**Background**

We supply drives for adjustable beds to a large furniture maker, who takes 30,000 a year and reopens the price every year. We need an electric linear actuator that pushes a hinged section of the bed up, holds it there and lets it down. The bed's frame, brackets and controller already exist.

**Goals**

- Push 6000 N and pull 3000 N over a 200 mm stroke. Both ends swing on pins, so the load acts along the line between them.
- Run at a nominal 5 mm/s, within 15 % of that from no load to full load.
- Hold a 6000 N push with the power off.
- Stop by itself at both ends. If that fails, the rod must stay captive.
- Last 10,000 double strokes at full load, at a duty of 10 %.
- Works cost of at most €38 in the first year, with room for yearly reductions.

**Constraints**

- Distance between pins: 375 mm closed, 575 mm open.
- Both pins are 10 mm thick and parallel. The rear one passes through a 10 mm tongue on the frame; the front one sits in a bracket 33 mm wide inside.
- Across the line of action the unit must fit in 165 x 90 mm, the loose cable excepted.
- Mass at most 2.8 kg.
- Supply: 24 V DC, 130 W at full load, through a two-pole DIN 41529 connector. The controller reverses the polarity and cuts off at 6.7 A.
- IP54, from -26 to 65 °C.

The designer's answer:

**What the load and the length ask**

At 6000 N and 5 mm/s the output is only 30 W, so 130 W of supply allows an efficiency of 23 %. A sliding screw is possible. The controller's cut-off lets the thrust rise to about 7500 N, so I size for that.

Length is harder. Of the 375 mm between pins, the stroke takes 200. A plastic nut needs about 54, and the front eye 27 beyond it. That leaves 94 mm from the rear pin to the nut for fork, bearings and reduction.

**Where the motor goes**

A motor in line with the screw is some 90 mm long and would add that to the closed length. A motor lying beside the tube fits, but needs its reduction in two or more spur stages, with their shafts and bearings. A motor square to the screw does it with one worm and one wheel, and the price decides for that. The unit measures 148 x 81 mm across, inside the 165 x 90.

**Screw, nut and wheel**

The motor's 3200 rpm, over 32 teeth and a 3 mm lead, gives 5 mm/s. The screw is Tr14x3 in C45. Fully out, about 244 mm of it stands in compression, from the middle of the front bearing to the middle of the nut. Its 10.5 mm core buckles at π²EI/L² = 21 kN. A Tr12x3, with an 8.5 mm core, would buckle at 8.9 kN, too close to 7500 N.

The nut is acetal, threaded over its whole length: 6000 N over 17 turns of 59 mm² is 6 MPa. At a friction of 0.1 the screw needs 6000 x 6.25 mm x tan 10.3° = 6.8 N m.

The wheel is acetal, moulded over a steel hub. Bronze would stand more heat, but costs more for a 10 % duty. With 0.5 N m of brake drag its teeth carry 7.3 N m / 20.3 mm = 360 N. Plastic is the weaker partner, so its teeth are 0.6 mm thicker than half a pitch and the worm's thread is thinner. The wheel has no throat, because it must slide past the worm at assembly. The flanks therefore start with point contact.

**Keeping the thrust out of the plastic**

One PA6-GF30 moulding serves as gear case, motor end shield and tube socket. This saves separate castings and joints, but plastic should not carry 7500 N for years. So the push runs from the screw through the hub into a 7203 B bearing, which sits in a cup of the die-cast fork, and on to the rear pin. Of the rod's load along the screw, the housing sees only the pull. That goes through a 3201 bearing to a shoulder, and through four 4.2 mm screws to the fork, 750 N each.

**Holding with the power off**

Greased, with friction near 0.05, the 3 mm lead runs back with about 1.0 N m. A lead under 2 mm would lock itself, but its extra friction would take the input to about 160 W. A ball screw would run back with 2.6 N m and cost more. I keep the trapezoidal screw and wrap 2.5 coils of 2 mm spring wire round a 30 mm drum on the hub. Lowering winds the spring tight and it holds 1.6 N m at a friction of 0.08. Lifting opens it.

**Motor and worm shaft**

At a worm efficiency of 0.8 the motor must give 7.3 / 32 / 0.8 = 0.285 N m. Ten coils of 27 turns are 540 conductors; with an estimated 0.72 mWb a pole they give 540 x 0.00072 / 2π = 0.062 N m/A. That is 4.6 A, plus about 0.8 A for the motor's own losses: 5.4 A, or 130 W.

The worm is cut on the motor shaft, which saves a coupling. At 9.9 mm it passes through its own 10 mm bearing, so the armature slides in from the motor's side. Over 10,000 double strokes the shaft turns 43 million times, bending to and fro each time. Its 5.1 mm run-out therefore meets the bearing seat in a 1.5 mm fillet. I estimate 75 MPa there with the bearings in line, and about 210 MPa with the moulded seats 0.15 mm off.

**Guiding the rod and finding its ends**

The guide tube is one aluminium extrusion. Four inner ribs keep the nut from turning, about 116 N each. A channel on the front holds a circuit strip with two 10 A microswitches, and the ribs carry the cap screws' ports. A plain tube would need all of these added. A cam on the nut opens a switch near each end of travel; a diode across it (not drawn) lets the motor run back. Past the stroke, the nut meets a steel washer on the screw's top after 4 mm, or the housing's shoulder after 4.2 mm.

The rod is 25 x 20 mm aluminium tube. Rod and guide tube in steel, with the same sections, would add 0.6 kg and break the mass limit. Two zinc bushes in a cross hole form the eye. At 7500 N they press on 61 mm² of rod wall with 122 MPa.

**Keeping water out**

O-rings seal the fork, both ends of the motor tube and the rod's plug. Silicone gaskets, which stay soft at -26 °C, are squeezed from 1.5 to 1.2 mm at the guide tube's ends. An O-ring in the cap wipes the rod. An open bush at the worm's tip would let water past the shaft into the gear case, so the housing's left face closes over it with a boss 2.5 mm proud. The housing's outer pockets drain, but for one narrow core hole.

**How the pieces are made at 30,000 a year**

This volume pays for moulds and dies. The housing is moulded along the screw's axis, with slides for the motor seat, left face and clamp slit; this asks for 0.6° of draft and pockets that keep the walls even. Fork, motor cover and bushes are die-cast, and machined only where they fit or seal. Laminations and brush guides are stamped. Screw, hub, shaft and motor tube are turned. Bearings, magnets, commutator, brushes, switches and O-rings are bought.

**Assembly, wiring and service**

Bush, front motor bearing and strain relief go into the housing, then the strip with its leads, the brush gear, armature, magnet tube and cover. Two long screws close the motor. The screw, wheel, brake and fork enter from the rear as one unit, turning into mesh. Nut and rod run down the screw, and the stop washer goes in through the open rod. Guide tube, cap, plug and eye bushes follow.

The two-core cable plugs into the strip's leads inside the motor collar. The brushes have 4 mm of wear and are reached by opening the motor. The pressed eye bushes make the rod end a workshop job.

**Check against the brief**

- 10 mm pins, tongue and bracket: met at the drawn sizes, with 10.1 mm holes, a slot of at least 10.2 mm and an eye 32 mm wide for the 33 mm bracket. The fork's general tolerance of ±0.2 mm could still leave a hole at 9.9 mm, so the pin holes need their own tolerance, wholly above 10 mm.
- Pins at 375 and 575 mm: met as drawn; where the switches stop the rod is to be tested.
- Room: met, 148 x 81 mm in 165 x 90.
- Mass: met by estimate, 2.3 to 2.4 kg of the 2.8 allowed.
- Push 6000 N: to be tested. The wheel's flanks have the least margin; their contact pressure is still to be worked out.
- Pull 3000 N: to be tested. It hangs on the plastic housing. If the rod jams, the cut-off lets the pull rise well past 3000 N too, so shoulder and screw bosses must be calculated for that load.
- Speed: to be tested; I estimate 5.4 mm/s idle and 4.6 at full load.
- Supply: the DIN 41529 connector is met, with a plug rated 6 A for 5.4 A at full load. The power is to be tested; the estimate sits at 130 W, with no reserve. If it draws more, the armature needs more turns, which costs speed.
- Holding: to be tested, 1.6 against 1.0 N m. In pull the spring gives only about 0.5 N m.
- Automatic stop and captive rod: the switches are to be tested; the outer end stop is missed. The stop washer meets only a 1 mm wide ring of the nut, 50 mm². At 7500 N that is 150 MPa, so a failed switch would bruise the nut. Acetal yields near 65 MPa, and even a 19 mm washer, which barely clears the rod's 20 mm bore, would press on 107 mm² with 70 MPa. Before release the washer must meet metal, such as a steel ring screwed into the rod. The length for it has to be worked out, because at the inner stop the rod's plug clears the stop screw by less than 0.5 mm. The model doesn't have this metal stop. The inner stop isn't shown to hold either: there the nut is driven onto the housing's 4 mm plastic shoulder, and the stress in both needs a sum, with the bed's load included.
- Life, duty and temperature: to be tested, with the wheel at 65 °C first.
- IP54: to be tested.
- Cost: not costed. Parts, labour and the share of the tooling have to be added up against the €38, and the room for yearly reductions found, before release. The single housing, acetal wheel, worm on the motor shaft and extruded tube serve it.

design.py (build123d, millimetres) builds the pieces and their assembly, and ends with product, the parts list, where each made piece names the folder of its shop programs. Its other words: bodies: what moves as one, the first standing still; joins: how the copies of a body hold; joints: a tree, each at 0 in the pose drawn; holds_by: the pair that keeps a setting, or hand, or load; couples: gears, screws, belts and cables; followers: pushed along until they touch; springs: their two ends; cables: drawn only; order: each copy with the way it comes from, and how far; show: about six seconds of the product at work; stands: false if it is held, hung or bolted down; mounted: what a wall, door or bench holds; carries: the load of its use; yearly: how many are made in a year; spec: the ratings, loads, sizes and flows of such a product; drives: what moves each axis; tools: tool points with their payload; tolerances: datums, sizes and fits that matter, by piece. Part 1 of 3:

FILE: design.py
"""Electric linear actuator: 24 V, 6000 N, 5 mm/s, 200 mm stroke, with a right-angle worm drive."""
import math

from build123d import *


# ---------------------------------------------------------------- axes and ratings
STROKE = 200
CLOSED_LENGTH = 375
REAR_PIN_Z = 16
FRONT_PIN_Z = REAR_PIN_Z + CLOSED_LENGTH
PIN_HOLE = 10.1  # for 10 mm clevis pins, ISO 2341
WORM_CENTRES = 24
MOTOR_Y, MOTOR_Z = -WORM_CENTRES, 78.5
RATED_PUSH, RATED_SPEED = 6000, 5
DRAFT = 0.6
SLOPE = math.tan(math.radians(DRAFT))
LEAD_IN = 0.5

# ---------------------------------------------------------------- gearbox housing (heights from the fork's tip)
BOX_HALF = 25
BOX_BOTTOM, BOX_TOP = 44, 114
BOX_FRONT = 46
BOX_FLAT = 11  # half width of the flat front
WALL, INNER_WALL = 3, 2.4
RAIL_FRONT, RAIL_T = 40.5, 2.4  # rail for a control box, on the left edge
RAIL_GROOVE, RAIL_GROOVE_DEPTH, RAIL_GROOVE_FOOT = 1.6, 5, 54
MOTOR_D = 63
MOTOR_SEAT = 26  # x of the joint between collar and motor tube
SOCKET_D, SOCKET_TOP, SOCKET_FLOOR = 44.4, 150, 109
CLAMP_HALF, CLAMP_FRONT = 10, 44.6  # the clamp block stands a step back from the front
FLARE = [(10, -25), (13, -17)]  # web between clamp block and socket
SOCKET_PLAY = 0.1
GRIP_RIB_W, GRIP_RIB_Y, GRIP_RIB_ANGLES = 1.8, -30, (-30, 90, 210)
SLIT_W, KEYHOLE_D, KEYHOLE_Z = 1.3, 3.6, 121.5
CLAMP_SCREW_Y, CLAMP_SCREW_Z, CLAMP_SCREW_L = -39, (129.5, 143.5), 16
TUBE_SCREW_Y, TUBE_SCREW_Z, TUBE_SCREW_L = -23, 138, 20
SLEEVE, SLEEVE_PLAY, TUBE_SCREW_HOLE = (4, 6, 15), 0.1, 5.6  # a soft sleeve on the tube screw seals the channel's holes
M4_CLEAR, M4_HEAD_ROOM, M4_NUT_ROOM, M4_NUT_H = 4.5, 8.4, 7.2, 3.2
CHAMBER_D, CHAMBER_PILOT, CHAMBER_TOP = 44.4, 5, 88.5
CORING_R, CORING_TOP, CORING_FRONT, CORING_RIB, CORING_RIB_ANGLES = 18.8, 111, -16, 2.4, (0, 60, 120)
SHOULDER_T, SHOULDER_BORE, BEARING_LAND, SEAT_PRESS = 4, 22, 6.5, 0.07  # the shoulder's top is the nut's inner stop
NUT_WELL_D = 32.6
PASSAGE_W, PASSAGE_Y, PASSAGE_L = 7.6, (-31.6, -24.6), 7  # for the strip's foot with its leads and socket
CORNER_POCKET, CORNER_POCKET_FLOOR = [(22.2, 10.6), (22.2, 22), (10.8, 22)], 61.5
ROOF_POCKET, ROOF_POCKET_DEPTH = [(-22, -9.5), (-22, -31.8), (-10.1, -31.8), (-10.1, -25.2), (-12.6, -18.4), (-17.6, -15.8)], 5.2
FRONT_POCKETS = [(-18.4, -34), (-18.4, -37.8), (-10.1, -42.9), (-10.1, -34)], [(22.2, -9), (22.2, -22.2), (11.2, -22.2), (12.6, -18.4), (17.6, -15.8)]
FRONT_POCKET_DEPTHS, CLAMP_POCKET = (9.5, 6.8), (9.9, 6.3)
# The pockets drain: the back ones through a core hole and a notch in the foot, the roof's into the rail's groove, the front ones by windows over the collar.
WEEP_W, WEEP_NOTCH = 2.6, 1.2
WEEP_WINDOWS = [(-11, -40.5, 108.5), (20, -12.5, 111)]  # inner end, middle and top
ROOM_D = 55
MOTOR_SPIGOT_L, MOTOR_PILOT_L, MOTOR_PILOT_PLAY = 7, 3, 0.5
CRUSH_RIBS, CRUSH_RIB_D = 6, 1.4  # they centre the motor tube on the pilot, without play
MOTOR_NOTCH, MOTOR_LUG_PLAY = (5, 2), 0.2  # a lug in the tube's notch times the magnets to the brushes
TUNNEL_D, TUNNEL_BOSS_D = 24, 30.6
TIP_CAP_H, TIP_CAP_ROOM = 2.5, 0.5  # a boss on the left face closes the tip bush's seat, with room behind the bush
TIE_R, TIE_TILT, TIE_L = 25, 5, 140
TIE_SEAT_X, TIE_BOSS_D = -17.5, 11.6
TIE_SEAL, TIE_SEAL_LIP = (5.5, 7, 1), (4.5, 5.5, 1.3)  # steel ring and rubber lip of a bonded seal under each head and nut
PLATE_SCREW_PITCH, PLATE_SCREW_L = 38, 19
PLATE_PILOT, PLATE_BOSS, PLATE_PILOT_DEPTH = 3.6, 5, 15
CORE_PIN_D, CORE_PIN_PITCH, CORE_PIN_DEPTHS, CORE_PIN_TOP, CORE_PIN_FLOOR = 2.6, (42.4, 27.8), (21, 25, 21), (-21, -13.8), 89.5
BOSS_PIN_D, BOSS_PINS = 2.2, [(14.4, -20.6), (20.6, -14.4)]  # beside the motor room
BRUSH_SCREW_PITCH, BRUSH_SCREW_L = (40, 24), 9.5
BRUSH_BOSS_D, BRUSH_PILOT, BRUSH_PILOT_DEPTH = 5.6, 2.5, (17.5, 7.4)
RELIEF_X, RELIEF_Y, RELIEF_HOLE = 20, -38.5, 7.2
RELIEF_TREADS = [(-43.6, 97.8), (-40.8, 97.8), (-40.8, 100.2), (-37.3, 100.2), (-37.3, 102.5), (-33.4, 102.5)]  # (y, z) of the flat seats for the relief's barb

# ---------------------------------------------------------------- rear fork
PLATE_BOTTOM, PLATE_CORNER, PLATE_SPOT = 37.5, 2, 1.5
FORK_D, FORK_FLATS, FORK_SLOT, FORK_ROOT = 32, 29, 10.2, 35.5
FORK_COLLAR_D, FORK_FILLET = 34.5, 1.2
FORK_DRAFT, CORE_DRAFT = 0.9, 2.5
FORK_POCKET, FORK_POCKET_Y, FORK_POCKET_Z, FORK_POCKET_DEPTH = 3.8, 3.1, 6.5, 4
FORK_RECESS, FORK_RECESS_Z = (10.4, 6.5), 27.5
CUP_D, CUP_WAIST_D, CUP_TOP, CUP_WELL_D, CUP_FLOOR = 44.3, 43.7, 68, 34, 39.5
CUP_RING, CUP_GROOVE_W, CUP_GROOVE_Z = (42, 1.5), 2, 45.5  # O-ring

# ---------------------------------------------------------------- guide tube, cap, rod
TUBE_D, TUBE_BORE, CAP_Z = 36, 32.4, 357
GASKET_T, GASKET_FITTED = 1.5, 1.2  # silicone of 30 Shore A
GASKET_EYE, GASKET_EYE_ROOM = (1.9, 4), 4.4  # it grips each of the cap's screws
TUBE_Z, TUBE_TOP = SOCKET_FLOOR + GASKET_FITTED, CAP_Z - GASKET_FITTED
CHANNEL_W, CHANNEL_FRONT, CHANNEL_WALL, CHANNEL_CORNER = 12.5, 33, 1.4, 0.8
CHANNEL_IN = CHANNEL_W - 2 * CHANNEL_WALL
KEY_RIB_W, KEY_RIB_R, KEY_RIB_ANGLES = 6, 13.3, (30, 150, 210, 330)
SECTION_CORNER = 0.4
PORT_D, PORT_R, PORT_MOUTH = 1.7, 15.7, 1  # screw ports
STRIP_RAIL, STRIP_RAIL_T, STRIP_PLAY = 1, 1.2, 0.3  # the levers press the strip onto the outer rails
CAP_T, CAP_PROUD, CAP_BEVEL, CAP_SPIGOT = 3.5, 0.3, (3, 1.5), 7
CAP_PLAY, CAP_TONGUE = 0.25, (7.4, 3)
CAP_SCREW_ANGLES, CAP_SCREW_CLEAR, CAP_SCREW_PAD = (30, 210), 2.4, 4.8
CAP_SCREW_D, CAP_SCREW_L, CAP_SCREW_HEAD, CAP_SCREW_PITCH = 2.2, 13, 3.8, 0.8  # ISO 7050
WIPER_CORD, WIPER_GROOVE_D, WIPER_GROOVE_Z, WIPER_GROOVE_W = 1.5, 27.5, 0.85, 1.85
ROD_D, ROD_BORE, ROD_TOP, ROD_EDGE = 25, 20, 409, 0.3
ROD_SEAT, ROD_SEAT_L = 20.5, 45  # bored at the nut's end
SEAL_LEAD_ANGLE, SEAL_LEAD_BLEND = 18, 2  # lead-in for an O-ring, ISO 3601-2
ROD_NOSE_L, ROD_MOUTH_L = 1.6, 2.2  # the lead-ins of the wiper and of the plug's O-ring
EYE_RAMP_DEPTH, EYE_RAMP_ANGLE = 0.7, 30  # a chamfer under each bush's flange leads the wiper over the cross hole
ROD_PILOT, ROD_PILOT_L = 22.1, 6
ROD_PLAY = 0.2
ROD_THREAD, ROD_THREAD_PITCH, ROD_THREAD_L = 22, 1.5, 42  # M22x1.5
LOCK_PIN, LOCK_PIN_HEAD, LOCK_PIN_Z = (3, 4), (5.2, 1.8), 3  # ISO 8746
# The thread carries push and pull. The rod is screwed home and turned back, less than a turn, until the lock pin finds its slot in the nut.
ROD_GAP = ROD_THREAD_PITCH / 2
LOCK_SLOT = (LOCK_PIN[0] + ROD_THREAD_PITCH + 0.3, LOCK_PIN[0] + 0.4)
EYE_D, EYE_WIDTH, EYE_TIP, EYE_TIP_R, EYE_EDGE, EYE_DRAFT = 22.5, 32, 6.8, 15, 0.6, 1.5
EYE_SHANK_D, EYE_SHANK_END, EYE_LAND, EYE_PRESS = 15, 4.5, 3, 0.08
PLUG_RIM, PLUG_CROWN = 1.8, 0.7
PLUG_L, PLUG_PLAY, PLUG_WALL, PLUG_POCKET_W = 33, 0.3, 1.8, 14
PLUG_RING, PLUG_GROOVE_W = (17, 2), 2.7  # O-ring

# ---------------------------------------------------------------- lead screw, brake, nut, wheel
SCREW_D, SCREW_LEAD, SCREW_CORE, SCREW_PITCH_D = 14, 3, 10.5, 12.5  # Tr14x3, DIN 103
THREAD_ANGLE, THREAD_GROOVE = 30, 1.6  # the groove's width at the pitch diameter
SCREW_TAIL, SCREW_TAIL_D, SCREW_TAIL_PITCH = 40.3, 10, 1.5  # M10
SCREW_COLLAR, SCREW_RELIEF = 2, 4.5
REAR_BEARING, REAR_BEARING_Z = (17, 40, 12), 52  # 7203 B, angular contact, for the push
FRONT_BEARING, FRONT_BEARING_Z = (12, 32, 15.9), 85.5  # 3201, double-row angular contact, for the pull
END_PLAY = 0.4
SHIM = (12, 18, 1)  # DIN 988
SHIM_Z = FRONT_BEARING_Z + FRONT_BEARING[2]
COLLAR_Z = SHIM_Z + SHIM[2]
THREAD_START = COLLAR_Z + SCREW_COLLAR + SCREW_RELIEF
TAIL_WASHER, LOCK_NUT_H = (10.5, 20, 2), 8.4
KEY_W, KEY_L, KEY_DEPTH, KEYWAY_TO, KEY_Z = 3, 25, 1.8, 6.4, 70  # DIN 6885 A
KEYWAY_W = KEY_W + 0.06  # the hub slides over the key: DIN 6885 fit D10, as a new broach cuts it; a go and no-go gauge proves it
HUB_D, HUB_GROOVE_D, HUB_GROOVE_W, HUB_NECK_D, HUB_BORE, HUB_BORE_EDGE = 20, 18, 2, 17.5, 10.02, 0.3
HUB_STEP_D, HUB_STEP, DRUM_D = 23, 0.5, 30
# The brake is a wrap spring on the hub's drum. Lowering winds it tight (1.6 to 2.5 N m, against 1 N m from the load); lifting unwinds it (0.5 N m).
BRAKE_WIRE, BRAKE_COILS, BRAKE_PITCH, BRAKE_PRELOAD = 2, 2.5, 2.4, 60  # it is wound so many degrees further than it sits
BRAKE_Z, BRAKE_KNEE, BRAKE_LEG_END, BRAKE_SLOT = 65.6, 4, 21.7, 2.2
NUT_Z, NUT_D, NUT_COLLAR, NUT_L = 110, 32, 14, 54
NUT_END_D, NUT_RAMP, NUT_PARTING = 27, 3.5, NUT_COLLAR / 2
CAM_R, CAM_W = 16.5, 6  # the nut's rib that works the limit switches
NUT_MINOR, NUT_MAJOR, NUT_COUNTERSINK = 11, 14.5, 2  # the countersinks reach past the thread's root, so that it leaves no skin on the end faces
NUT_GATE_R = 15.3  # the gate's flat, sunk clear of the tube's bore
NUT_HOLES, NUT_HOLE_D, NUT_HOLE_R, NUT_HOLE_DEPTH = 12, 3.2, 11, 11.5
NUT_SLIT_W, NUT_SLIT_R = 1, 9.6  # lengthwise grooves that core the spigot out
NUT_FLUTE_PLAY, NUT_FLUTE_MOUTH, NUT_FLUTE_FLARE = 0.15, 3, 18
OVERRUN = 4  # from the end of the stroke to the stop washer
SCREW_TOP = NUT_Z + NUT_L + STROKE + OVERRUN
STOP_WASHER = (6.4, 17, 3)  # DIN 6340
STOP_SCREW, STOP_SCREW_PITCH, STOP_SCREW_HEAD, STOP_SCREW_KEY = (6, 16), 1, (10, 6), (5, 3.3)  # ISO 4762 M6
STOP_TAP_L, STOP_DRILL = 16, (5, 20)
MODULE, WHEEL_TEETH, HELIX, PRESSURE_ANGLE, BACKLASH = 1.25, 32, 9.7, 20, 0.16
TOOTH_EXTRA = 0.6  # the plastic teeth are thicker than half a pitch, and the steel thread is thinner
WHEEL_PITCH_D = MODULE * WHEEL_TEETH / math.cos(math.radians(HELIX))
WHEEL_D, WORM_D, TIP_CLEARANCE = 42.5, 9.9, 0.2  # the worm passes through its bearing
WHEEL_FACE, WHEEL_RIM_D, WHEEL_WEB = 11, 33, 3
WHEEL_HUB_D, WHEEL_RIBS, WHEEL_RIB_T = 26, 16, 1.8
WORM_PITCH_D = 2 * WORM_CENTRES - WHEEL_PITCH_D
WORM_LEAD = math.pi * WHEEL_PITCH_D / WHEEL_TEETH
WORM_ROOT_D = 2 * (WORM_CENTRES - TIP_CLEARANCE) - WHEEL_D
WORM_GROOVE = WORM_LEAD / 2 + TOOTH_EXTRA + BACKLASH

# ---------------------------------------------------------------- motor (lengths along x, from the screw's axis)
MOTOR_TUBE_END, MOTOR_TUBE_EDGE, COVER_T, COVER_EDGE = 115, 0.3, 3, 1.5
MOTOR_BORE, MOTOR_SPIGOT_PLAY, COVER_SPIGOT_PLAY = 58, 0.42, 0.04
YOKE_BORE, YOKE_X, YOKE_MOUTH = 55, (44, 109), 1  # between brush gear and cover the wall is thicker, for the magnets' flux
MOTOR_RING_CORD, MOTOR_RING_SEAT = 1.5, (60.1, 2.2)
COVER_TIE_BOSS = 7.8
COVER_BOSS_D, COVER_BOSS_H, COVER_SPOT, COVER_BEARING_D = 30, 1.5, 1.3, 26.02
COVER_SPIGOT_L, COVER_WALL, COVER_HUB_L, COVER_RIBS, COVER_RIB_T, COVER_RIB_H = 5, 2.5, 6.5, 6, 2, 3
LABEL_X, LABEL_L, LABEL_ARC, LABEL_T, LABEL_CORNER = 40, 51, 112, 0.15, 2
MOTOR_BEARING, MOTOR_BEARING_X = (10, 26, 8), (22.9, 108)  # 6000
WAVE_WASHER = (21.4, 25.6, 0.3, 0.8)  # bore, outside, sheet, working height; the worm's thrust in push lays it flat on the cover
TIP_BUSH = (5, 9, 8)
TIP_FLANGE = (13, 2)  # caught between the housing's boss and the worm
TIP_PLAY, TIP_X = 0.06, -24.5
WORM_X, WORM_RELIEF = (-16, 10), 6
WORM_FILLET = 1.5  # at the shoulder behind the run-out, which bends to and fro with every turn
SHAFT_D, SHAFT_COLLAR_D, ARMATURE_PRESS = 12, 13, 0.05  # stack and commutator are pressed up to the collar
STACK_X, LAMINATIONS, LAMINATION_T, ARMATURE_D, SLOTS = 57, 80, 0.5, 44, 10
STACK_END = STACK_X + LAMINATIONS * LAMINATION_T
TOOTH_W, SLOT_ROOT, SLOT_SHOULDER, SLOT_NECK, SLOT_MOUTH, SLOT_CORNER = 4.2, 10.5, 19.4, 20.6, 2.4, 0.5
INSULATOR_T, INSULATOR_D, INSULATOR_HUB = 1.5, 43, (15.4, 6)
SLOT_LINER, HEAD_R, HEAD_H = 0.25, (7.8, 19.6), (8.5, 7.5)
COMMUTATOR_D, COMMUTATOR_L, RISER_D, RISER_L, MICA = 23, 15, 26, 3, 0.6
COMMUTATOR_X = STACK_X - INSULATOR_T - HEAD_H[0] - COMMUTATOR_L
MAGNET_BORE, MAGNET_L, MAGNET_ARC, MAGNET_GLUE = 45.2, 48, 120, 0.05
BRUSH_PLATE_X, BRUSH_PLATE_T, BRUSH_PLATE_D, BRUSH_PLATE_W, BRUSH_PLATE_BORE = 31, 2, 54.4, 34, 24
BRUSH_FACE_X = BRUSH_PLATE_X + BRUSH_PLATE_T
BRUSH = (5, 8, 9)  # round the commutator, along it, and long
BRUSH_PLAY, BRUSH_WEAR = 0.2, 4
GUIDE_T, GUIDE_BEND, GUIDE_R, GUIDE_FOOT_END, GUIDE_FOOT_W, GUIDE_FOOT_ROOT = 0.4, 0.4, (12.3, 26.6), 24, 31, 4.4
GUIDE_SLOT, GUIDE_TAB, GUIDE_HOLE = (2, 22), (4, 7), 3.2
GUIDE_PIN_D, GUIDE_PIN_AT = 0.8, (13.75, 6)  # a pin through these holes holds the brush back until the armature is in
GUIDE_CORNER = 3  # keeps the live feet clear of the motor tube
PEG_D, PEG_H, PEG_AT, PEG_PLAY = 2, 1.5, (17.5, 6), 0.2
SPRING_WIRE, SPRING_D, SPRING_COILS, SPRING_FREE = 0.35, 4.6, 7, 14.6
SPRING_FITTED = GUIDE_R[1] + GUIDE_BEND - COMMUTATOR_D / 2 - BRUSH[2]
TERMINAL_D, TERMINAL_T, TERMINAL_L, TERMINAL_BARREL = 5.6, 0.6, 11, (2.8, 1.8, 4.5)
TERMINAL_WASHER = (3.2, 7, 0.5)  # DIN 137; it keeps the contact pressed as the plastic settles
LEAD_ANGLE, PIGTAIL_ANGLE, PIGTAIL_REACH = 30, 45, 6

# ---------------------------------------------------------------- limit switches, strip and cable
SWITCH_CASE, SWITCH_PINS, SWITCH_PIN = (19.8, 10.2, 6.4), (-8, 0.8, 8), (0.5, 1.9, 1.2)  # the pins are cropped after soldering
SWITCH_HOLES, SWITCH_HOLE_D, SWITCH_HOLE_H = 9.5, 2.35, 2.9
LEVER_HINGE, LEVER_REACH, LEVER_NOSE, LEVER_W, LEVER_T = (-8.6, 10.5), 16, 1.5, 3.6, 0.25
LEVER_KNEE = (6.5, 0.5)
LEVER_FREE, LEVER_PRESSED, LEVER_STOP = 12.5, 0.7, -1.6  # slopes in degrees; it switches at 5, and the cam presses it 1.2 mm further
NOSE_AHEAD = 0.9  # of the cam's land, at each end of the stroke
STRIP_Y, STRIP_T, STRIP_W = -28.9, 1.2, 9.4  # the parts' side
STRIP_TOP, STRIP_POINT, STRIP_FOOT_W, STRIP_FOOT_L = 349.4, (2, 8), 7.2, 13.8
STRIP_PAD_X, STRIP_PAD_Z = 1.7, (96.8, 100.4)
LAND_TO_MIDDLE = LEVER_HINGE[0] + LEVER_REACH - NOSE_AHEAD
SWITCH_Z = (NUT_Z + NUT_RAMP + LAND_TO_MIDDLE, NUT_Z + STROKE + NUT_COLLAR - NUT_RAMP - LAND_TO_MIDDLE)
CABLE_D, WIRE_D, PIGTAIL_D = 4.8, 1.8, 1
CONNECTOR, CONNECTOR_NOSE, CONNECTOR_PITCH = (7, 5), (5.6, 3.2, 7), 3  # two poles, between the cable and the strip's leads
CONNECTOR_AT, STRIP_SOCKET_L, CABLE_PLUG_L = (15.5, -23.3, 96.8), 16.5, 7.5
CRADLE_PLAY, CRADLE_RIB, CRADLE_STOP_H, CRADLE_SIDE_H = 0.2, 1.4, 1.3, 2.6  # two ribs keep the connector between the bearing's wall and the tie screw
RELIEF_FLANGE_D, RELIEF_FLANGE_T = 14.5, 3.4
RELIEF_SLEEVE_D, RELIEF_TOP, RELIEF_CORE_D = (10, 8), 121.5, 6.8
RELIEF_SLOTS, RELIEF_SLOT_PITCH, RELIEF_SLOT_H, RELIEF_SPINE = 3, 3, 1.3, 1.6
RELIEF_NECK_D, RELIEF_BARB_D, RELIEF_FOOT, RELIEF_NOSE = 7.6, 10, 94, 2.8  # the hole squeezes the neck onto the cable
SUPPLY_PLUG_AT, SUPPLY_PLUG_D, SUPPLY_PLUG_L = (6, 34, 108), 14, 34  # it hangs behind the gearbox
SUPPLY_PLUG_SLEEVE = (7, 8.8)
SUPPLY_BLADE, SUPPLY_PIN, SUPPLY_PIN_PITCH = (4.5, 1.5, 9.5), (1.5, 8.5), 3.5  # DIN 41529

MOTOR = Plane(origin=(0, MOTOR_Y, MOTOR_Z), x_dir=(0, 1, 0), z_dir=(1, 0, 0))  # its z is the product's x
BASE = (Align.CENTER, Align.CENTER, Align.MIN)


def tan(degrees):
    return math.tan(math.radians(degrees))


def polar(radius, degrees):
    return radius * math.cos(math.radians(degrees)), radius * math.sin(math.radians(degrees))


TIES = [polar(TIE_R, 90 - TIE_TILT), polar(TIE_R, 270 - TIE_TILT)]  # in the motor's plane
BRUSH_SCREWS = [(i * BRUSH_SCREW_PITCH[0] / 2, j * BRUSH_SCREW_PITCH[1] / 2) for j in (1, -1) for i in (-1, 1)]
PLATE_SCREWS = [(i * PLATE_SCREW_PITCH / 2, j * PLATE_SCREW_PITCH / 2) for j in (-1, 1) for i in (-1, 1)]
CROSS_SCREWS = [(TUBE_SCREW_Y, TUBE_SCREW_Z, TUBE_SCREW_L), *[(CLAMP_SCREW_Y, z, CLAMP_SCREW_L) for z in CLAMP_SCREW_Z]]


def outline(points, plane=Plane.XY):
    """A closed sketch through the points."""
    turn = sum(a[0] * b[1] - a[1] * b[0] for a, b in zip(points, [*points[1:], points[0]]))
    with BuildSketch(plane) as sketch:
        Polygon(*(points if turn > 0 else points[::-1]), align=None)
    return sketch.sketch


def half_section(points):
    """Half of a round piece's section, from (radius, z) points."""
    return outline(points, Plane.XZ)


def disc(diameter, plane, at=(0, 0)):
    with BuildSketch(plane) as sketch:
        with Locations(at):
            Circle(diameter / 2)
    return sketch.sketch


def ring_section(bore, outside, height, edge=0.0, bore_edge=0.0):
    """A ring's section, with chamfers outside and inside."""
    inner, outer = bore / 2, outside / 2
    foot = list(dict.fromkeys([(inner, bore_edge), (inner + bore_edge, 0), (outer - edge, 0), (outer, edge)]))
    return half_section([*foot, *[(r, height - z) for r, z in foot[::-1]]])


def both_sides(points):
    """An outline from its right half."""
    return [*points, *[(-x, y) for x, y in points[::-1]]]


def thread_turn(lead, pitch_d, width, angle, inner_d, outer_d, opens, z):
    """One right-hand turn of a thread's groove, which widens outward (opens = 1) or inward (-1); it starts on +x at z."""
    half = [width / 2 + opens * (d - pitch_d) / 2 * tan(angle / 2) for d in (inner_d, outer_d)]
    with BuildPart() as turn:
        with BuildLine() as path:
            Helix(lead, lead, pitch_d / 2, center=(0, 0, z))
        sweep(half_section([(inner_d / 2, z - half[0]), (outer_d / 2, z - half[1]), (outer_d / 2, z + half[1]), (inner_d / 2, z + half[0])]), path.line, is_frenet=True)
    return turn.part


def tube_outline(grow, z):
    """The guide tube's outside, larger by grow all round."""
    with BuildSketch(Plane.XY.offset(z)) as sketch:
        with Locations((0, -(CHANNEL_FRONT + grow) / 2)):
            RectangleRounded(CHANNEL_W + 2 * grow, CHANNEL_FRONT + grow, CHANNEL_CORNER + grow)
        Circle(TUBE_D / 2 + grow)
    return sketch.sketch


# ================================================================ gearbox housing
BOX_H = BOX_TOP - BOX_BOTTOM
BOX_LEAN = BOX_H * SLOPE
RAIL_BACK = -BOX_HALF + RAIL_T
LEFT_INSIDE = -BOX_HALF + WALL
BUSH_END = -BOX_HALF + TIP_BUSH[2] - TIP_FLANGE[1]
SPIGOT_END, PILOT_END = MOTOR_SEAT + MOTOR_SPIGOT_L, MOTOR_SEAT + MOTOR_PILOT_L
BEARING_SHOULDER = FRONT_BEARING_Z + FRONT_BEARING[2] + END_PLAY
GROOVE_WALL = (RAIL_BACK + RAIL_GROOVE + INNER_WALL, -RAIL_FRONT + RAIL_GROOVE_DEPTH + INNER_WALL)  # inner corner of the wall round the rail's groove
MOTOR_AXIS = Axis(MOTOR.origin, MOTOR.z_dir)
DRAINS = [(side * CORE_PIN_PITCH[1] / 2, CORE_PIN_PITCH[0] / 2) for side in (-1, 1)]


def motor_section(points):
    """Half of a section about the motor's axis, from (x, radius) points."""
    return outline(points, Plane(MOTOR.origin))


def housing_skin():
    """The housing's outside: gear case, motor collar and tube socket."""
    beyond, side, front = BOX_HALF + 5, CLAMP_HALF + 0.1, -BOX_HALF + BOX_LEAN
    plan = [(-beyond, BOX_HALF), (-beyond, -RAIL_FRONT), (RAIL_BACK + 2 * RAIL_GROOVE, -RAIL_FRONT), (-BOX_FLAT, -BOX_FRONT), (BOX_FLAT, -BOX_FRONT),
            (beyond, -BOX_FRONT - beyond + BOX_FLAT), (beyond, BOX_HALF)]
    with BuildPart() as round_collar:
        corner = [(side, FLARE[0][1] - 0.5), (side + 1, front), (2 * beyond, front), (2 * beyond, -3 * BOX_HALF), (side, -3 * BOX_HALF)]
        extrude(outline(corner, Plane.XY.offset(BOX_TOP)), amount=MOTOR_Z - BOX_TOP, taper=DRAFT)
        with Locations((BOX_HALF, 0, BOX_BOTTOM)):
            Box(beyond, 6 * BOX_HALF, BOX_H, align=(Align.MIN, Align.CENTER, Align.MIN))
        extrude(disc(MOTOR_D, MOTOR), amount=MOTOR_SEAT, mode=Mode.SUBTRACT)
    with BuildPart() as skin:
        extrude(outline(plan, Plane.XY.offset(BOX_BOTTOM)), amount=BOX_H, taper=DRAFT)
        with BuildSketch(MOTOR.offset(-BOX_HALF)):  # the collar's round runs on under the front
            Circle(MOTOR_D / 2)
            with Locations((-BOX_HALF - MOTOR_Y, BOX_BOTTOM - MOTOR_Z)):
                Rectangle(3 * BOX_HALF, BOX_H, align=Align.MIN)
            with Locations((-MOTOR_D / 2, 0)):
                Rectangle(MOTOR_D, BOX_H, align=Align.MIN)
        extrude(amount=BOX_HALF + MOTOR_SEAT, mode=Mode.INTERSECT)
        add(round_collar.part, mode=Mode.SUBTRACT)
        lean = (BOX_TOP - RAIL_GROOVE_FOOT) * SLOPE
        with BuildSketch(Plane.XY.offset(BOX_TOP)):  # groove behind the rail
            with Locations((RAIL_BACK + RAIL_GROOVE / 2, -RAIL_FRONT + RAIL_GROOVE_DEPTH + lean)):
                Rectangle(RAIL_GROOVE + 2 * lean, 2 * RAIL_GROOVE_DEPTH, align=(Align.CENTER, Align.MAX))
        extrude(amount=RAIL_GROOVE_FOOT - BOX_TOP, taper=DRAFT, mode=Mode.SUBTRACT)
        extrude(disc(SOCKET_D, Plane.XY.offset(BOX_TOP)), amount=SOCKET_TOP - BOX_TOP, taper=DRAFT)
        extrude(outline(both_sides([(CLAMP_HALF, -CLAMP_FRONT), *FLARE]), Plane.XY.offset(BOX_TOP)), amount=SOCKET_TOP - BOX_TOP, taper=DRAFT)
        spigot, pilot, ring_end = (MOTOR_BORE - MOTOR_SPIGOT_PLAY) / 2, (MOTOR_RING_SEAT[0] - MOTOR_PILOT_PLAY) / 2, PILOT_END + MOTOR_RING_SEAT[1]  # for the motor tube
        revolve(motor_section([(MOTOR_SEAT, 0), (MOTOR_SEAT, pilot), (PILOT_END - 0.3, pilot), (PILOT_END, pilot - 0.2), (PILOT_END, spigot), (ring_end, spigot), (SPIGOT_END, spigot - 0.3), (SPIGOT_END, 0)]), MOTOR_AXIS)
        with BuildPart(mode=Mode.PRIVATE) as rib:
            Cylinder(CRUSH_RIB_D / 2, MOTOR_PILOT_L, align=BASE)
            chamfer(rib.edges().sort_by(Axis.Z)[-1], LEAD_IN)
        rib_r = (MOTOR_RING_SEAT[0] + SEAT_PRESS - CRUSH_RIB_D) / 2
        with Locations(*[MOTOR.location * Pos(*polar(rib_r, (k + 0.5) * 360 / CRUSH_RIBS), MOTOR_SEAT) for k in range(CRUSH_RIBS)]):
            add(rib.part)
        with BuildSketch(MOTOR.offset(MOTOR_SEAT)):  # lug
            Rectangle(MOTOR_D, MOTOR_NOTCH[0] - MOTOR_LUG_PLAY, align=(Align.MIN, Align.CENTER))
            Circle(MOTOR_D / 2, mode=Mode.INTERSECT)
        extrude(amount=MOTOR_NOTCH[1] - MOTOR_LUG_PLAY)
        extrude(disc(TIP_BUSH[1] + 2 * INNER_WALL, MOTOR.offset(-BOX_HALF)), amount=-TIP_CAP_H, taper=DRAFT)  # closes the tip bush's seat
    return skin.part


def relief_seat():
    """Steps in the motor room's round roof, on which the strain relief's barb bears squarely."""
    with BuildPart() as seat:
        section = [*RELIEF_TREADS, (RELIEF_TREADS[-1][0], BOX_TOP), (RELIEF_TREADS[0][0], BOX_TOP)]
        extrude(outline(section, Plane.YZ.offset(MOTOR_SEAT)), amount=LEFT_INSIDE - MOTOR_SEAT, taper=-DRAFT)
    return seat.part


def connector_cradle():
    """A stop rib and a side rib on the worm's tunnel."""
    x, y, z = CONNECTOR_AT
    ribs = [(x - STRIP_SOCKET_L - CRADLE_PLAY, y, CRADLE_STOP_H), (x, y - (CONNECTOR[0] + CRADLE_RIB) / 2 - CRADLE_PLAY, CRADLE_SIDE_H)]
    with BuildPart() as cradle:
        for end, middle, height in ribs:
            with BuildSketch(Plane.YZ.offset(end)):
                with Locations((middle, z - CONNECTOR[1] / 2 + height)):
                    Rectangle(CRADLE_RIB, height + CRADLE_RIB, align=(Align.CENTER, Align.MAX))
            extrude(amount=LEFT_INSIDE - end, taper=-DRAFT)
    return cradle.part


def motor_room():
    """The room behind the motor seat, which cores the front of the case out."""
    boss_depth, front = BRUSH_PLATE_X - LEFT_INSIDE, -BOX_FRONT + WALL + BOX_LEAN / 2
    groove_side, groove_back = GROOVE_WALL
    plan = [(LEFT_INSIDE, groove_back), (groove_side, groove_back - 2 * WALL * SLOPE), (groove_side, -RAIL_FRONT + WALL + 0.7), (-BOX_FLAT + 1, front + 2 * BOX_FLAT * SLOPE),
            (BOX_FLAT + 1, front), (SPIGOT_END, front - SPIGOT_END + BOX_FLAT + 1), (SPIGOT_END, BOX_HALF), (LEFT_INSIDE, BOX_HALF)]
    gear_wall = CHAMBER_D / 2 + INNER_WALL
    with BuildPart() as room:
        extrude(disc(ROOM_D, MOTOR.offset(SPIGOT_END)), amount=LEFT_INSIDE - SPIGOT_END, taper=DRAFT)
        extrude(outline(plan, Plane.XY.offset(BOX_BOTTOM)), amount=BOX_H, mode=Mode.INTERSECT)
        with BuildPart(mode=Mode.SUBTRACT):  # the gear chamber's wall, which steps back above the chamber
            with BuildSketch(Plane.XY.offset(BOX_BOTTOM)):
                Circle(gear_wall)
                Polygon((-BOX_HALF, -gear_wall - BOX_HALF * SLOPE), polar(gear_wall, DRAFT - 90), (0, BOX_HALF), (-BOX_HALF, BOX_HALF), align=None)
            extrude(amount=BOX_H)
            with BuildSketch(Plane.YZ.offset(BOX_HALF)):
                with Locations((-FRONT_BEARING[1] / 2 - INNER_WALL, CHAMBER_TOP + WALL)):
                    Rectangle(BOX_HALF, BOX_H, align=(Align.MAX, Align.MIN))
            extrude(amount=-2 * BOX_HALF, taper=DRAFT, mode=Mode.SUBTRACT)
        extrude(disc(TUNNEL_BOSS_D + 2 * boss_depth * SLOPE, MOTOR.offset(LEFT_INSIDE)), amount=boss_depth, taper=DRAFT, mode=Mode.SUBTRACT)
        for y, z in BRUSH_SCREWS:  # bosses for the brush plate, each joined to the collar
            with BuildSketch(MOTOR.offset(LEFT_INSIDE)):
                with Locations(Location((y, z), math.degrees(math.atan2(z, y)))):
                    Circle(BRUSH_BOSS_D / 2 + boss_depth * SLOPE)
                    Rectangle(2 * WALL, WALL + 2 * boss_depth * SLOPE, align=(Align.MIN, Align.CENTER))
            extrude(amount=boss_depth, taper=DRAFT, mode=Mode.SUBTRACT)
        for tie in TIES:
            extrude(disc(TIE_BOSS_D, MOTOR.offset(LEFT_INSIDE), tie), amount=TIE_SEAT_X + WALL - LEFT_INSIDE, taper=DRAFT, mode=Mode.SUBTRACT)
        add(relief_seat(), mode=Mode.SUBTRACT)
        add(connector_cradle(), mode=Mode.SUBTRACT)
        pitch = PLATE_SCREW_PITCH / 2
        with BuildSketch(Plane.YZ):  # boss of the front right plate screw
            with Locations((-pitch - PLATE_BOSS, BOX_BOTTOM)):
                Rectangle(pitch, PLATE_PILOT_DEPTH + WALL, align=Align.MIN)
        extrude(amount=pitch + PLATE_BOSS, taper=DRAFT, mode=Mode.SUBTRACT)
    return room.part


def cross_screw_rooms(side):
    """Head rooms (side = 1) or nut pockets (-1) of the socket's screws, each with its half of the hole."""
    with BuildPart() as rooms:
        for y, z, length in CROSS_SCREWS:
            seat = (length - M4_NUT_H) / 2
            with BuildSketch(Plane.YZ.offset(side * seat)):
                with Locations((y, z)):
                    Circle(M4_HEAD_ROOM / 2) if side > 0 else RegularPolygon(M4_NUT_ROOM / 2, 6, major_radius=False, rotation=30)
            extrude(amount=side * (BOX_HALF - seat), taper=-DRAFT)
            extrude(disc(SLEEVE[1] + SLEEVE_PLAY if (side, y) == (1, TUBE_SCREW_Y) else M4_CLEAR, Plane.YZ, (y, z)), amount=side * seat)
    return rooms.part


def right_hollows():
    """All that opens toward the motor: its room, the worm's tunnel with the seats of bearing and bush, and the screws' ways."""
    bearing, bush, tunnel, boss = (MOTOR_BEARING[1] - SEAT_PRESS) / 2, (TIP_BUSH[1] - SEAT_PRESS) / 2, TUNNEL_D / 2, TIP_BUSH[1] / 2 + INNER_WALL
    with BuildPart() as hollows:
        revolve(motor_section([(-BOX_HALF - TIP_CAP_ROOM, 0), (-BOX_HALF - TIP_CAP_ROOM, bush), (BUSH_END - LEAD_IN, bush), (BUSH_END, bush + LEAD_IN), (BUSH_END, boss), (LEFT_INSIDE, boss + 0.1),
                               (LEFT_INSIDE, tunnel - (MOTOR_BEARING_X[0] - LEFT_INSIDE) * SLOPE), (MOTOR_BEARING_X[0], tunnel),
                               (MOTOR_BEARING_X[0], bearing), (BRUSH_PLATE_X - LEAD_IN, bearing), (BRUSH_PLATE_X, bearing + LEAD_IN), (BRUSH_PLATE_X, 0)]), MOTOR_AXIS)
        with Locations((GROOVE_WALL[0], GROOVE_WALL[1] + 0.1, MOTOR_Z)):  # the wall round the rail's groove runs through
            Box(TIP_BUSH[2], TUNNEL_D, TUNNEL_D, align=(Align.MAX, Align.MAX, Align.CENTER), mode=Mode.SUBTRACT)
        add(motor_room())
        extrude(disc(ROOM_D - 4 * SLOPE * MOTOR_SPIGOT_L, MOTOR.offset(BRUSH_PLATE_X)), amount=SPIGOT_END - BRUSH_PLATE_X)
        way = SPIGOT_END - TIE_SEAT_X
        for tie in TIES:
            extrude(disc(M4_CLEAR + 2 * way * SLOPE, MOTOR.offset(SPIGOT_END), tie), amount=-way, taper=DRAFT)
        for at in BRUSH_SCREWS:
            extrude(disc(BRUSH_PILOT, MOTOR.offset(BRUSH_PLATE_X), at), amount=-BRUSH_PILOT_DEPTH[at[0] > 0], taper=DRAFT)
        add(cross_screw_rooms(1))
    return hollows.part


def left_hollows():
    """The pockets of the nuts."""
    with BuildPart() as hollows:
        with BuildSketch(MOTOR.offset(TIE_SEAT_X)):
            with Locations(*TIES):
                RegularPolygon(M4_NUT_ROOM / 2, 6, major_radius=False, rotation=30)
        extrude(amount=-BOX_HALF - TIE_SEAT_X, taper=-DRAFT)
        add(cross_screw_rooms(-1))
    return hollows.part


def gear_chamber():
    """All that opens toward the fork: the chamber, the front bearing's seat and the screws' pilots."""
    chamber, seat, pilot_top = CHAMBER_D / 2, (FRONT_BEARING[1] - SEAT_PRESS) / 2, BOX_BOTTOM + CHAMBER_PILOT
    top, rise, land = chamber - (CHAMBER_TOP - pilot_top) * SLOPE, CORING_TOP - CHAMBER_TOP, BEARING_SHOULDER - BEARING_LAND
    with BuildPart() as hollows:
        revolve(half_section([(CORING_R, CHAMBER_TOP), (top, CHAMBER_TOP), (top - rise * SLOPE, CORING_TOP), (top - 0.9, CORING_TOP), (CORING_R + rise * SLOPE, SOCKET_FLOOR - WALL)]), Axis.Z)
        for angle in CORING_RIB_ANGLES:  # ribs round the bearing's seat
            with BuildSketch(Plane.XY.offset(CORING_TOP)):
                Rectangle(2 * BOX_HALF, CORING_RIB, rotation=angle)
            extrude(amount=-rise, taper=DRAFT, mode=Mode.SUBTRACT)
        with BuildSketch(Plane.XY.offset(CORING_TOP)):
            with Locations((0, CORING_FRONT)):
                Rectangle(2 * BOX_HALF, BOX_HALF, align=(Align.CENTER, Align.MAX))
        extrude(amount=-rise, taper=DRAFT, mode=Mode.SUBTRACT)
        revolve(half_section([(0, BOX_BOTTOM), (chamber + LEAD_IN, BOX_BOTTOM), (chamber, BOX_BOTTOM + 2 * LEAD_IN), (chamber, pilot_top), (top, CHAMBER_TOP), (seat + LEAD_IN, CHAMBER_TOP),
                              (seat + (land - CHAMBER_TOP) * SLOPE, CHAMBER_TOP + LEAD_IN), (seat, land), (seat, BEARING_SHOULDER), (0, BEARING_SHOULDER)]), Axis.Z)
        with BuildSketch(Plane.XY.offset(BOX_BOTTOM)):  # each pilot lies between two holes that core its corner out
            with Locations(*PLATE_SCREWS):
                Circle(PLATE_PILOT / 2)
            with Locations(*[(i * a / 2, j * b / 2) for i, j in ((-1, -1), (-1, 1), (1, 1)) for a, b in (CORE_PIN_PITCH, CORE_PIN_PITCH[::-1])]):
                Circle(CORE_PIN_D / 2)
            with Locations(*BOSS_PINS):
                Circle(BOSS_PIN_D / 2)
        extrude(amount=PLATE_PILOT_DEPTH, taper=DRAFT)
        for at in DRAINS:
            extrude(disc(CORE_PIN_D, Plane.XY.offset(BOX_BOTTOM), at), amount=CORNER_POCKET_FLOOR + WALL - BOX_BOTTOM, taper=DRAFT)
            with Locations((*at, BOX_BOTTOM)):
                Box(WEEP_W - LEAD_IN, BOX_HALF - at[1], WEEP_NOTCH, align=(Align.CENTER, Align.MIN, Align.MIN))
        front_left = [(PLATE_PILOT, PLATE_SCREWS[0]), *[(CORE_PIN_D, (-a / 2, -b / 2)) for a, b in (CORE_PIN_PITCH, CORE_PIN_PITCH[::-1])]]
        for (diameter, at), depth in zip(front_left, CORE_PIN_DEPTHS):  # these reach up to the worm's tunnel
            extrude(disc(diameter, Plane.XY.offset(BOX_BOTTOM), at), amount=depth, taper=DRAFT)
    return hollows.part


def socket_hollows():
    """All that opens toward the rod: the tube's socket, the well under the nut, and the ways of strip and cable."""
    depth, floor = SOCKET_TOP - SOCKET_FLOOR, BEARING_SHOULDER + SHOULDER_T
    with BuildPart() as hollows:
        extrude(tube_outline(SOCKET_PLAY + depth * SLOPE, SOCKET_TOP), amount=-depth, taper=DRAFT)
        extrude(tube_outline(SOCKET_PLAY + depth * SLOPE + LEAD_IN, SOCKET_TOP), amount=-2 * LEAD_IN, taper=30)
        with BuildPart(mode=Mode.SUBTRACT):  # ribs that grip the tube
            with BuildSketch(Plane.XY.offset(SOCKET_FLOOR)):
                with Locations(*[Location(polar(TUBE_D / 2, a), a) for a in GRIP_RIB_ANGLES], *[(side * CHANNEL_W / 2, GRIP_RIB_Y) for side in (-1, 1)]):
                    Rectangle(WALL, GRIP_RIB_W)
            extrude(amount=depth - WALL, taper=DRAFT)
            extrude(tube_outline(0, SOCKET_FLOOR), amount=depth, mode=Mode.SUBTRACT)
            extrude(tube_outline(LEAD_IN + SOCKET_PLAY, SOCKET_TOP - WALL), amount=-WALL, taper=15, mode=Mode.SUBTRACT)
        revolve(half_section([(0, BEARING_SHOULDER), (SHOULDER_BORE / 2, BEARING_SHOULDER), (SHOULDER_BORE / 2 + 0.1, floor), (NUT_WELL_D / 2 - 0.1, floor), (NUT_WELL_D / 2, SOCKET_FLOOR), (0, SOCKET_FLOOR)]), Axis.Z)
        with BuildSketch(Plane.XY.offset(SOCKET_FLOOR)):
            with Locations((0, sum(PASSAGE_Y) / 2)):
                Rectangle(PASSAGE_W, PASSAGE_Y[1] - PASSAGE_Y[0])
        extrude(amount=-PASSAGE_L, taper=DRAFT)
        extrude(disc(RELIEF_HOLE, Plane.XY.offset(BOX_TOP), (RELIEF_X, RELIEF_Y)), amount=RELIEF_FOOT + RELIEF_NOSE - BOX_TOP)
    return hollows.part


def top_pockets():
    """Pockets that core out the clamp block, the back corners and the motor room's roof."""
    def pocket(points, depth, corner):
        with BuildPart() as one:
            with BuildSketch(Plane.XY.offset(BOX_TOP)) as mouth:
                add(outline(points))
                fillet(mouth.vertices(), corner)
            extrude(amount=-depth, taper=DRAFT)
        return one.part

    with BuildPart() as pockets:
        with BuildSketch(Plane.XY.offset(SOCKET_TOP)):
            with Locations((0, CLAMP_SCREW_Y)):
                RectangleRounded(*CLAMP_POCKET, 0.5)
        extrude(amount=BOX_TOP - FRONT_POCKET_DEPTHS[0] - SOCKET_TOP, taper=DRAFT)
        add([pocket(points, depth, 0.8) for points, depth in zip(FRONT_POCKETS, FRONT_POCKET_DEPTHS)])
        extrude(disc(ROOM_D + 2 * INNER_WALL, MOTOR), amount=BOX_HALF, both=True, mode=Mode.SUBTRACT)  # their floors follow the room's roof
        for side in (-1, 1):
            add(pocket([(side * x, y) for x, y in CORNER_POCKET], BOX_TOP - CORNER_POCKET_FLOOR, 1.3))
        add(pocket(ROOF_POCKET, ROOF_POCKET_DEPTH, 0.8))
        with BuildSketch(Plane.XY.offset(BOX_TOP)):
            with Locations((LEFT_INSIDE, -RAIL_FRONT + RAIL_GROOVE_DEPTH - 1)):
                Rectangle(WEEP_W - 2 * LEAD_IN, 2 * WALL, align=Align.MIN)
        extrude(amount=-ROOF_POCKET_DEPTH, taper=DRAFT)
        extrude(disc(CORE_PIN_D + 0.6, Plane.XY.offset(BOX_TOP), CORE_PIN_TOP), amount=CORE_PIN_FLOOR - BOX_TOP, taper=DRAFT)
    return pockets.part


def weep_windows():
    """Drains of the front pockets, which open toward the motor."""
    with BuildPart() as windows:
        for x, y, z in WEEP_WINDOWS:
            with BuildSketch(Plane.YZ.offset(x)):
                with Locations((y, z)):
                    Rectangle(WEEP_W, 2 * WEEP_W, align=(Align.CENTER, Align.MAX))
            extrude(amount=BOX_HALF - x, taper=-DRAFT)
        extrude(disc(MOTOR_D, MOTOR), amount=MOTOR_SEAT, both=True, mode=Mode.SUBTRACT)
    return windows.part


def clamp_slit():
    with BuildPart() as slit:
        with BuildSketch(Plane.XZ.offset(CLAMP_FRONT)):
            with Locations((0, KEYHOLE_Z)):
                Circle(KEYHOLE_D / 2)
                Rectangle(SLIT_W, SOCKET_TOP - KEYHOLE_Z, align=(Align.CENTER, Align.MIN))
        extrude(amount=CHANNEL_FRONT - CLAMP_FRONT)
    return slit.part


def make_gearbox_housing():
    with BuildPart() as housing:
        add(housing_skin())
        for hollows in (right_hollows(), gear_chamber(), socket_hollows(), top_pockets(), weep_windows(), left_hollows(), clamp_slit()):
            add(hollows, mode=Mode.SUBTRACT)
    return housing.part


# ================================================================ rear fork
def fork_body(plate_top):
    """Lugs, collar and plate, as they leave the die."""
    with BuildPart() as fork:
        extrude(disc(FORK_D, Plane.XY.offset(FORK_ROOT)), amount=-FORK_ROOT, taper=FORK_DRAFT)
        with BuildSketch(Plane.YZ):
            with Locations((0, REAR_PIN_Z)):
                Circle(REAR_PIN_Z)
                Rectangle(2 * REAR_PIN_Z, FORK_ROOT, align=(Align.CENTER, Align.MIN))
        extrude(amount=FORK_FLATS / 2, both=True, mode=Mode.INTERSECT)
        tip = FORK_SLOT / 2 + FORK_ROOT * tan(FORK_DRAFT)
        with BuildSketch(Plane.XZ) as slot:
            Polygon(*both_sides([(tip, 0), (FORK_SLOT / 2, FORK_ROOT)]), align=None)
            fillet(slot.vertices().group_by(Axis.Y)[-1], FORK_FILLET)
        extrude(amount=FORK_D, both=True, mode=Mode.SUBTRACT)
        extrude(disc(FORK_COLLAR_D, Plane.XY.offset(PLATE_BOTTOM)), amount=FORK_ROOT - PLATE_BOTTOM, taper=10)
        rise = plate_top - PLATE_BOTTOM
        lean = (BOX_BOTTOM - PLATE_BOTTOM) * tan(CORE_DRAFT)
        with BuildSketch(Plane.XY.offset(PLATE_BOTTOM)):
            RectangleRounded(2 * (BOX_HALF - lean), 2 * (BOX_HALF - lean), PLATE_CORNER)
        extrude(amount=rise, taper=-CORE_DRAFT)
        for at in PLATE_SCREWS:
            extrude(disc(M4_CLEAR + 0.6, Plane.XY.offset(PLATE_BOTTOM), at), amount=rise, taper=CORE_DRAFT, mode=Mode.SUBTRACT)
            extrude(disc(M4_HEAD_ROOM + 0.4, Plane.XY.offset(PLATE_BOTTOM), at), amount=PLATE_SPOT, taper=2 * CORE_DRAFT, mode=Mode.SUBTRACT)
        add([fork_pockets(side) for side in (-1, 1)], mode=Mode.SUBTRACT)
    return fork.part

def fork_pockets(side):
    """Pockets that core a lug out."""
    with BuildPart() as pockets:
        with BuildSketch(Plane.YZ.offset(side * FORK_FLATS / 2)):
            with Locations((-FORK_POCKET_Y, FORK_POCKET_Z), (FORK_POCKET_Y, FORK_POCKET_Z)):
                RectangleRounded(FORK_POCKET, FORK_POCKET, 1)
            with Locations((0, FORK_RECESS_Z)):
                RectangleRounded(*FORK_RECESS, 2)
        extrude(amount=-side * FORK_POCKET_DEPTH, taper=2 * CORE_DRAFT)
    return pockets.part


def cup_well():
    """The well under the thrust bearing, as (radius, z)."""
    well, corner = CUP_WELL_D / 2, 1.5
    low = well - (REAR_BEARING_Z - CUP_FLOOR - corner) * tan(CORE_DRAFT)
    return [(well, REAR_BEARING_Z), (low, CUP_FLOOR + corner), (low - corner, CUP_FLOOR), (0, CUP_FLOOR)]


def brake_slot():
    """The notch in the cup's rim that holds the brake spring's leg."""
    floor = BRAKE_Z - BRAKE_SLOT / 2
    with BuildPart() as slot:
        extrude(outline(both_sides([(BRAKE_SLOT / 2, floor), (BRAKE_SLOT / 2 + (CUP_TOP - floor) * tan(CORE_DRAFT), CUP_TOP)]), Plane.XZ), amount=-BOX_HALF)
    return slot.part


def make_rear_fork():
    pilot, waist, seat, groove = CUP_D / 2, CUP_WAIST_D / 2, REAR_BEARING[1] / 2, CUP_RING[0] / 2
    pilot_top = BOX_BOTTOM + CHAMBER_PILOT - LEAD_IN
    with BuildPart() as fork:
        add(fork_body(BOX_BOTTOM))
        # cup for the thrust bearing, with the O-ring's groove
        revolve(half_section([(0, BOX_BOTTOM), (pilot, BOX_BOTTOM), (pilot, CUP_GROOVE_Z), (groove, CUP_GROOVE_Z), (groove, CUP_GROOVE_Z + CUP_GROOVE_W), (pilot, CUP_GROOVE_Z + CUP_GROOVE_W),
                              (pilot, pilot_top), (waist, pilot_top + 1), (waist, CUP_TOP - LEAD_IN), (waist - LEAD_IN, CUP_TOP), (0, CUP_TOP)]), Axis.Z)
        revolve(half_section([(0, CUP_TOP), (seat + LEAD_IN, CUP_TOP), (seat, CUP_TOP - LEAD_IN), (seat, REAR_BEARING_Z), *cup_well()]), Axis.Z, mode=Mode.SUBTRACT)
        add(brake_slot(), mode=Mode.SUBTRACT)
        extrude(disc(PIN_HOLE, Plane.YZ, (0, REAR_PIN_Z)), amount=FORK_D, both=True, mode=Mode.SUBTRACT)
    return fork.part


# ================================================================ guide tube and front cap
def guide_tube_section():
    half, rail = CHANNEL_IN / 2, CHANNEL_IN / 2 - STRIP_RAIL
    slot_front, slot_back, back = STRIP_Y + STRIP_PLAY, STRIP_Y - STRIP_T, -CHANNEL_FRONT + CHANNEL_WALL
    side = [(half, 0), (half, slot_front + STRIP_RAIL_T), (rail, slot_front + STRIP_RAIL_T), (rail, slot_front), (half, slot_front), (half, slot_back), (rail, slot_back), (rail, back)]
    with BuildSketch() as section:
        add(tube_outline(0, 0))
        Circle(TUBE_BORE / 2, mode=Mode.SUBTRACT)
        add(outline(both_sides(side)), mode=Mode.SUBTRACT)  # channel with the strip's slots
        with Locations(*[Rotation(0, 0, a) for a in KEY_RIB_ANGLES]):  # ribs that key the nut, each with a screw port
            with Locations((KEY_RIB_R + 2, 0)):
                RectangleRounded(4, KEY_RIB_W, CHANNEL_CORNER)
            with Locations((PORT_R, 0)):
                Circle(PORT_D / 2, mode=Mode.SUBTRACT)
                Rectangle(KEY_RIB_W, PORT_MOUTH, align=(Align.MAX, Align.CENTER), mode=Mode.SUBTRACT)
        fillet([v for v in section.vertices() if min(abs(math.hypot(v.X, v.Y) - d / 2) for d in (TUBE_BORE, TUBE_D)) < 0.01 and abs(v.Y) > 1], SECTION_CORNER)
    return section.sketch


def make_guide_tube():
    with BuildPart() as tube:
        extrude(guide_tube_section(), amount=TUBE_TOP - TUBE_Z, dir=(0, 0, 1))
        extrude(disc(TUBE_SCREW_HOLE, Plane.YZ, (TUBE_SCREW_Y, TUBE_SCREW_Z - TUBE_Z)), amount=CHANNEL_W, both=True, mode=Mode.SUBTRACT)
        extrude(disc(TUBE_SCREW_HOLE + 2 * LEAD_IN, Plane.YZ.offset(CHANNEL_W / 2), (TUBE_SCREW_Y, TUBE_SCREW_Z - TUBE_Z)), amount=-LEAD_IN, taper=45, mode=Mode.SUBTRACT)  # leads the sleeve in
    return tube.part


def make_tube_gasket():
    """Seals each end of the guide tube, and the cap's screws."""
    with BuildPart() as gasket:
        with BuildSketch():
            add(tube_outline(0, 0))
            Circle(TUBE_BORE / 2, mode=Mode.SUBTRACT)
            Rectangle(CHANNEL_IN, CHANNEL_FRONT - CHANNEL_WALL, align=(Align.CENTER, Align.MAX), mode=Mode.SUBTRACT)
            with Locations(*[polar(PORT_R, a) for a in CAP_SCREW_ANGLES]):
                Circle(GASKET_EYE[1] / 2)
                Circle(GASKET_EYE[0] / 2, mode=Mode.SUBTRACT)
        extrude(amount=GASKET_T)
    return gasket.part


def flute(angle, floor, width, z, rise, draft=DRAFT):
    """A lengthwise groove, such as the room for one of the tube's ribs, from z up or down; it deepens and widens by the draft."""
    with BuildPart() as room:
        with BuildSketch(Plane.XY.offset(z)):
            with Locations(Location(polar(floor + KEY_RIB_W / 2, angle), angle)):
                Rectangle(KEY_RIB_W, width)
        extrude(amount=rise, taper=-draft)
    return room.part


def cap_moulding():
    """Plate and spigot, before the rod's bore."""
    spigot, rim = TUBE_BORE / 2 - CAP_PLAY / 2, TUBE_D / 2 + CAP_PROUD
    with BuildPart() as cap:
        extrude(tube_outline(CAP_PROUD, 0), amount=CAP_T, taper=DRAFT)
        with BuildPart(mode=Mode.SUBTRACT):  # the round part slopes down to its rim
            revolve(half_section([(rim - CAP_BEVEL[0], CAP_T), (rim + CAP_BEVEL[0], CAP_T - 2 * CAP_BEVEL[1]), (rim + CAP_BEVEL[0], CAP_T)]), Axis.Z)
            with Locations((0, -rim, 0)):
                Box(CHANNEL_W + 2 * CAP_PROUD + 0.2, rim, 3 * CAP_T, mode=Mode.SUBTRACT)
            for angle in CAP_SCREW_ANGLES:  # a pad for each screw
                extrude(disc(CAP_SCREW_PAD, Plane.XY.offset(CAP_T), polar(PORT_R, angle)), amount=-CAP_T, taper=-45, mode=Mode.SUBTRACT)
        # spigot, which guides the rod and seats on the tube's ribs, and a tongue that stops the strip
        revolve(half_section([(0, 0), (spigot, 0), (spigot - CAP_SPIGOT * SLOPE, LEAD_IN - CAP_SPIGOT), (spigot - 0.6, -CAP_SPIGOT), (0, -CAP_SPIGOT)]), Axis.Z)
        for angle in KEY_RIB_ANGLES:
            add(flute(angle, ROD_D / 2 - 1, KEY_RIB_W + 2 * NUT_FLUTE_PLAY, -GASKET_FITTED, -CAP_SPIGOT), mode=Mode.SUBTRACT)
        with BuildSketch():
            with Locations((0, STRIP_Y - STRIP_T / 2)):
                Rectangle(*CAP_TONGUE)
        extrude(amount=-CAP_SPIGOT, taper=DRAFT)
        for angle in CAP_SCREW_ANGLES:
            extrude(disc(GASKET_EYE_ROOM, Plane.XY, polar(PORT_R, angle)), amount=-GASKET_T, mode=Mode.SUBTRACT)
            with Locations((*polar(PORT_R, angle), CAP_T)):
                CounterSinkHole(CAP_SCREW_CLEAR / 2, CAP_SCREW_HEAD / 2, CAP_T, counter_sink_angle=90)
    return cap.part


def make_front_cap():
    guide, groove, groove_top = (ROD_D + ROD_PLAY) / 2, WIPER_GROOVE_D / 2, WIPER_GROOVE_Z + WIPER_GROOVE_W
    with BuildPart() as cap:
        add(cap_moulding())
        revolve(half_section([(0, -CAP_SPIGOT), (guide + LEAD_IN, -CAP_SPIGOT), (guide, LEAD_IN - CAP_SPIGOT), (guide, WIPER_GROOVE_Z), (groove, WIPER_GROOVE_Z), (groove, groove_top), (guide, groove_top),
                              (guide, CAP_T), (0, CAP_T)]), Axis.Z, mode=Mode.SUBTRACT)
    return cap.part


# ================================================================ rod
ROD_Z = NUT_Z + NUT_COLLAR + ROD_GAP
ROD_L = ROD_TOP - ROD_Z


def eye_ramp_height(radius, degrees):
    """The chamfer's height over the rod's axis, at a radius and an angle round the cross hole; it follows the hole's saddle-shaped rim."""
    rim = math.sqrt((ROD_D / 2) ** 2 - polar(EYE_SHANK_D / 2, degrees)[1] ** 2)
    return rim - EYE_RAMP_DEPTH + (radius - EYE_SHANK_D / 2) * tan(EYE_RAMP_ANGLE)


def eye_ramp():
    """What the chamfer takes from one mouth of the cross hole, along z; the rod lies along x."""
    inner, outer = (Edge.make_spline([(*polar(r, a), eye_ramp_height(r, a)) for a in range(0, 360, 10)], periodic=True, parameters=list(range(37))) for r in (EYE_SHANK_D / 2 - 1, EYE_D / 2))
    with BuildPart() as ramp:
        extrude(Face.make_surface_from_curves(inner, outer), amount=ROD_D / 2, dir=(0, 0, 1))
    return ramp.part


def make_rod():
    bore, outer, slope, ramp = ROD_BORE / 2, ROD_D / 2, tan(SEAL_LEAD_ANGLE), eye_ramp()
    with BuildPart() as rod:
        with BuildSketch(Plane.XZ) as wall:
            Polygon((bore, 0), (outer - ROD_EDGE, 0), (outer, ROD_EDGE), (outer, ROD_L - ROD_NOSE_L), (outer - ROD_NOSE_L * slope, ROD_L), (bore + ROD_MOUTH_L * slope, ROD_L), (bore, ROD_L - ROD_MOUTH_L), align=None)
            fillet(wall.vertices().filter_by_position(Axis.Y, ROD_L / 2, ROD_L - ROD_EDGE), SEAL_LEAD_BLEND)
        revolve(axis=Axis.Z)
        for diameter, depth in ((ROD_SEAT, ROD_SEAT_L), (ROD_THREAD, ROD_THREAD_L), (ROD_PILOT, ROD_PILOT_L)):
            extrude(disc(diameter, Plane.XY), amount=depth, mode=Mode.SUBTRACT)
        extrude(disc(LOCK_PIN[0], Plane.XZ, (0, LOCK_PIN_Z)), amount=-ROD_D, mode=Mode.SUBTRACT)
        extrude(disc(EYE_SHANK_D, Plane.YZ, (0, FRONT_PIN_Z - ROD_Z)), amount=ROD_D, both=True, mode=Mode.SUBTRACT)
        with Locations(*[across(0, 0, FRONT_PIN_Z - ROD_Z, side) for side in (-1, 1)]):
            add(ramp, mode=Mode.SUBTRACT)
    return rod.part
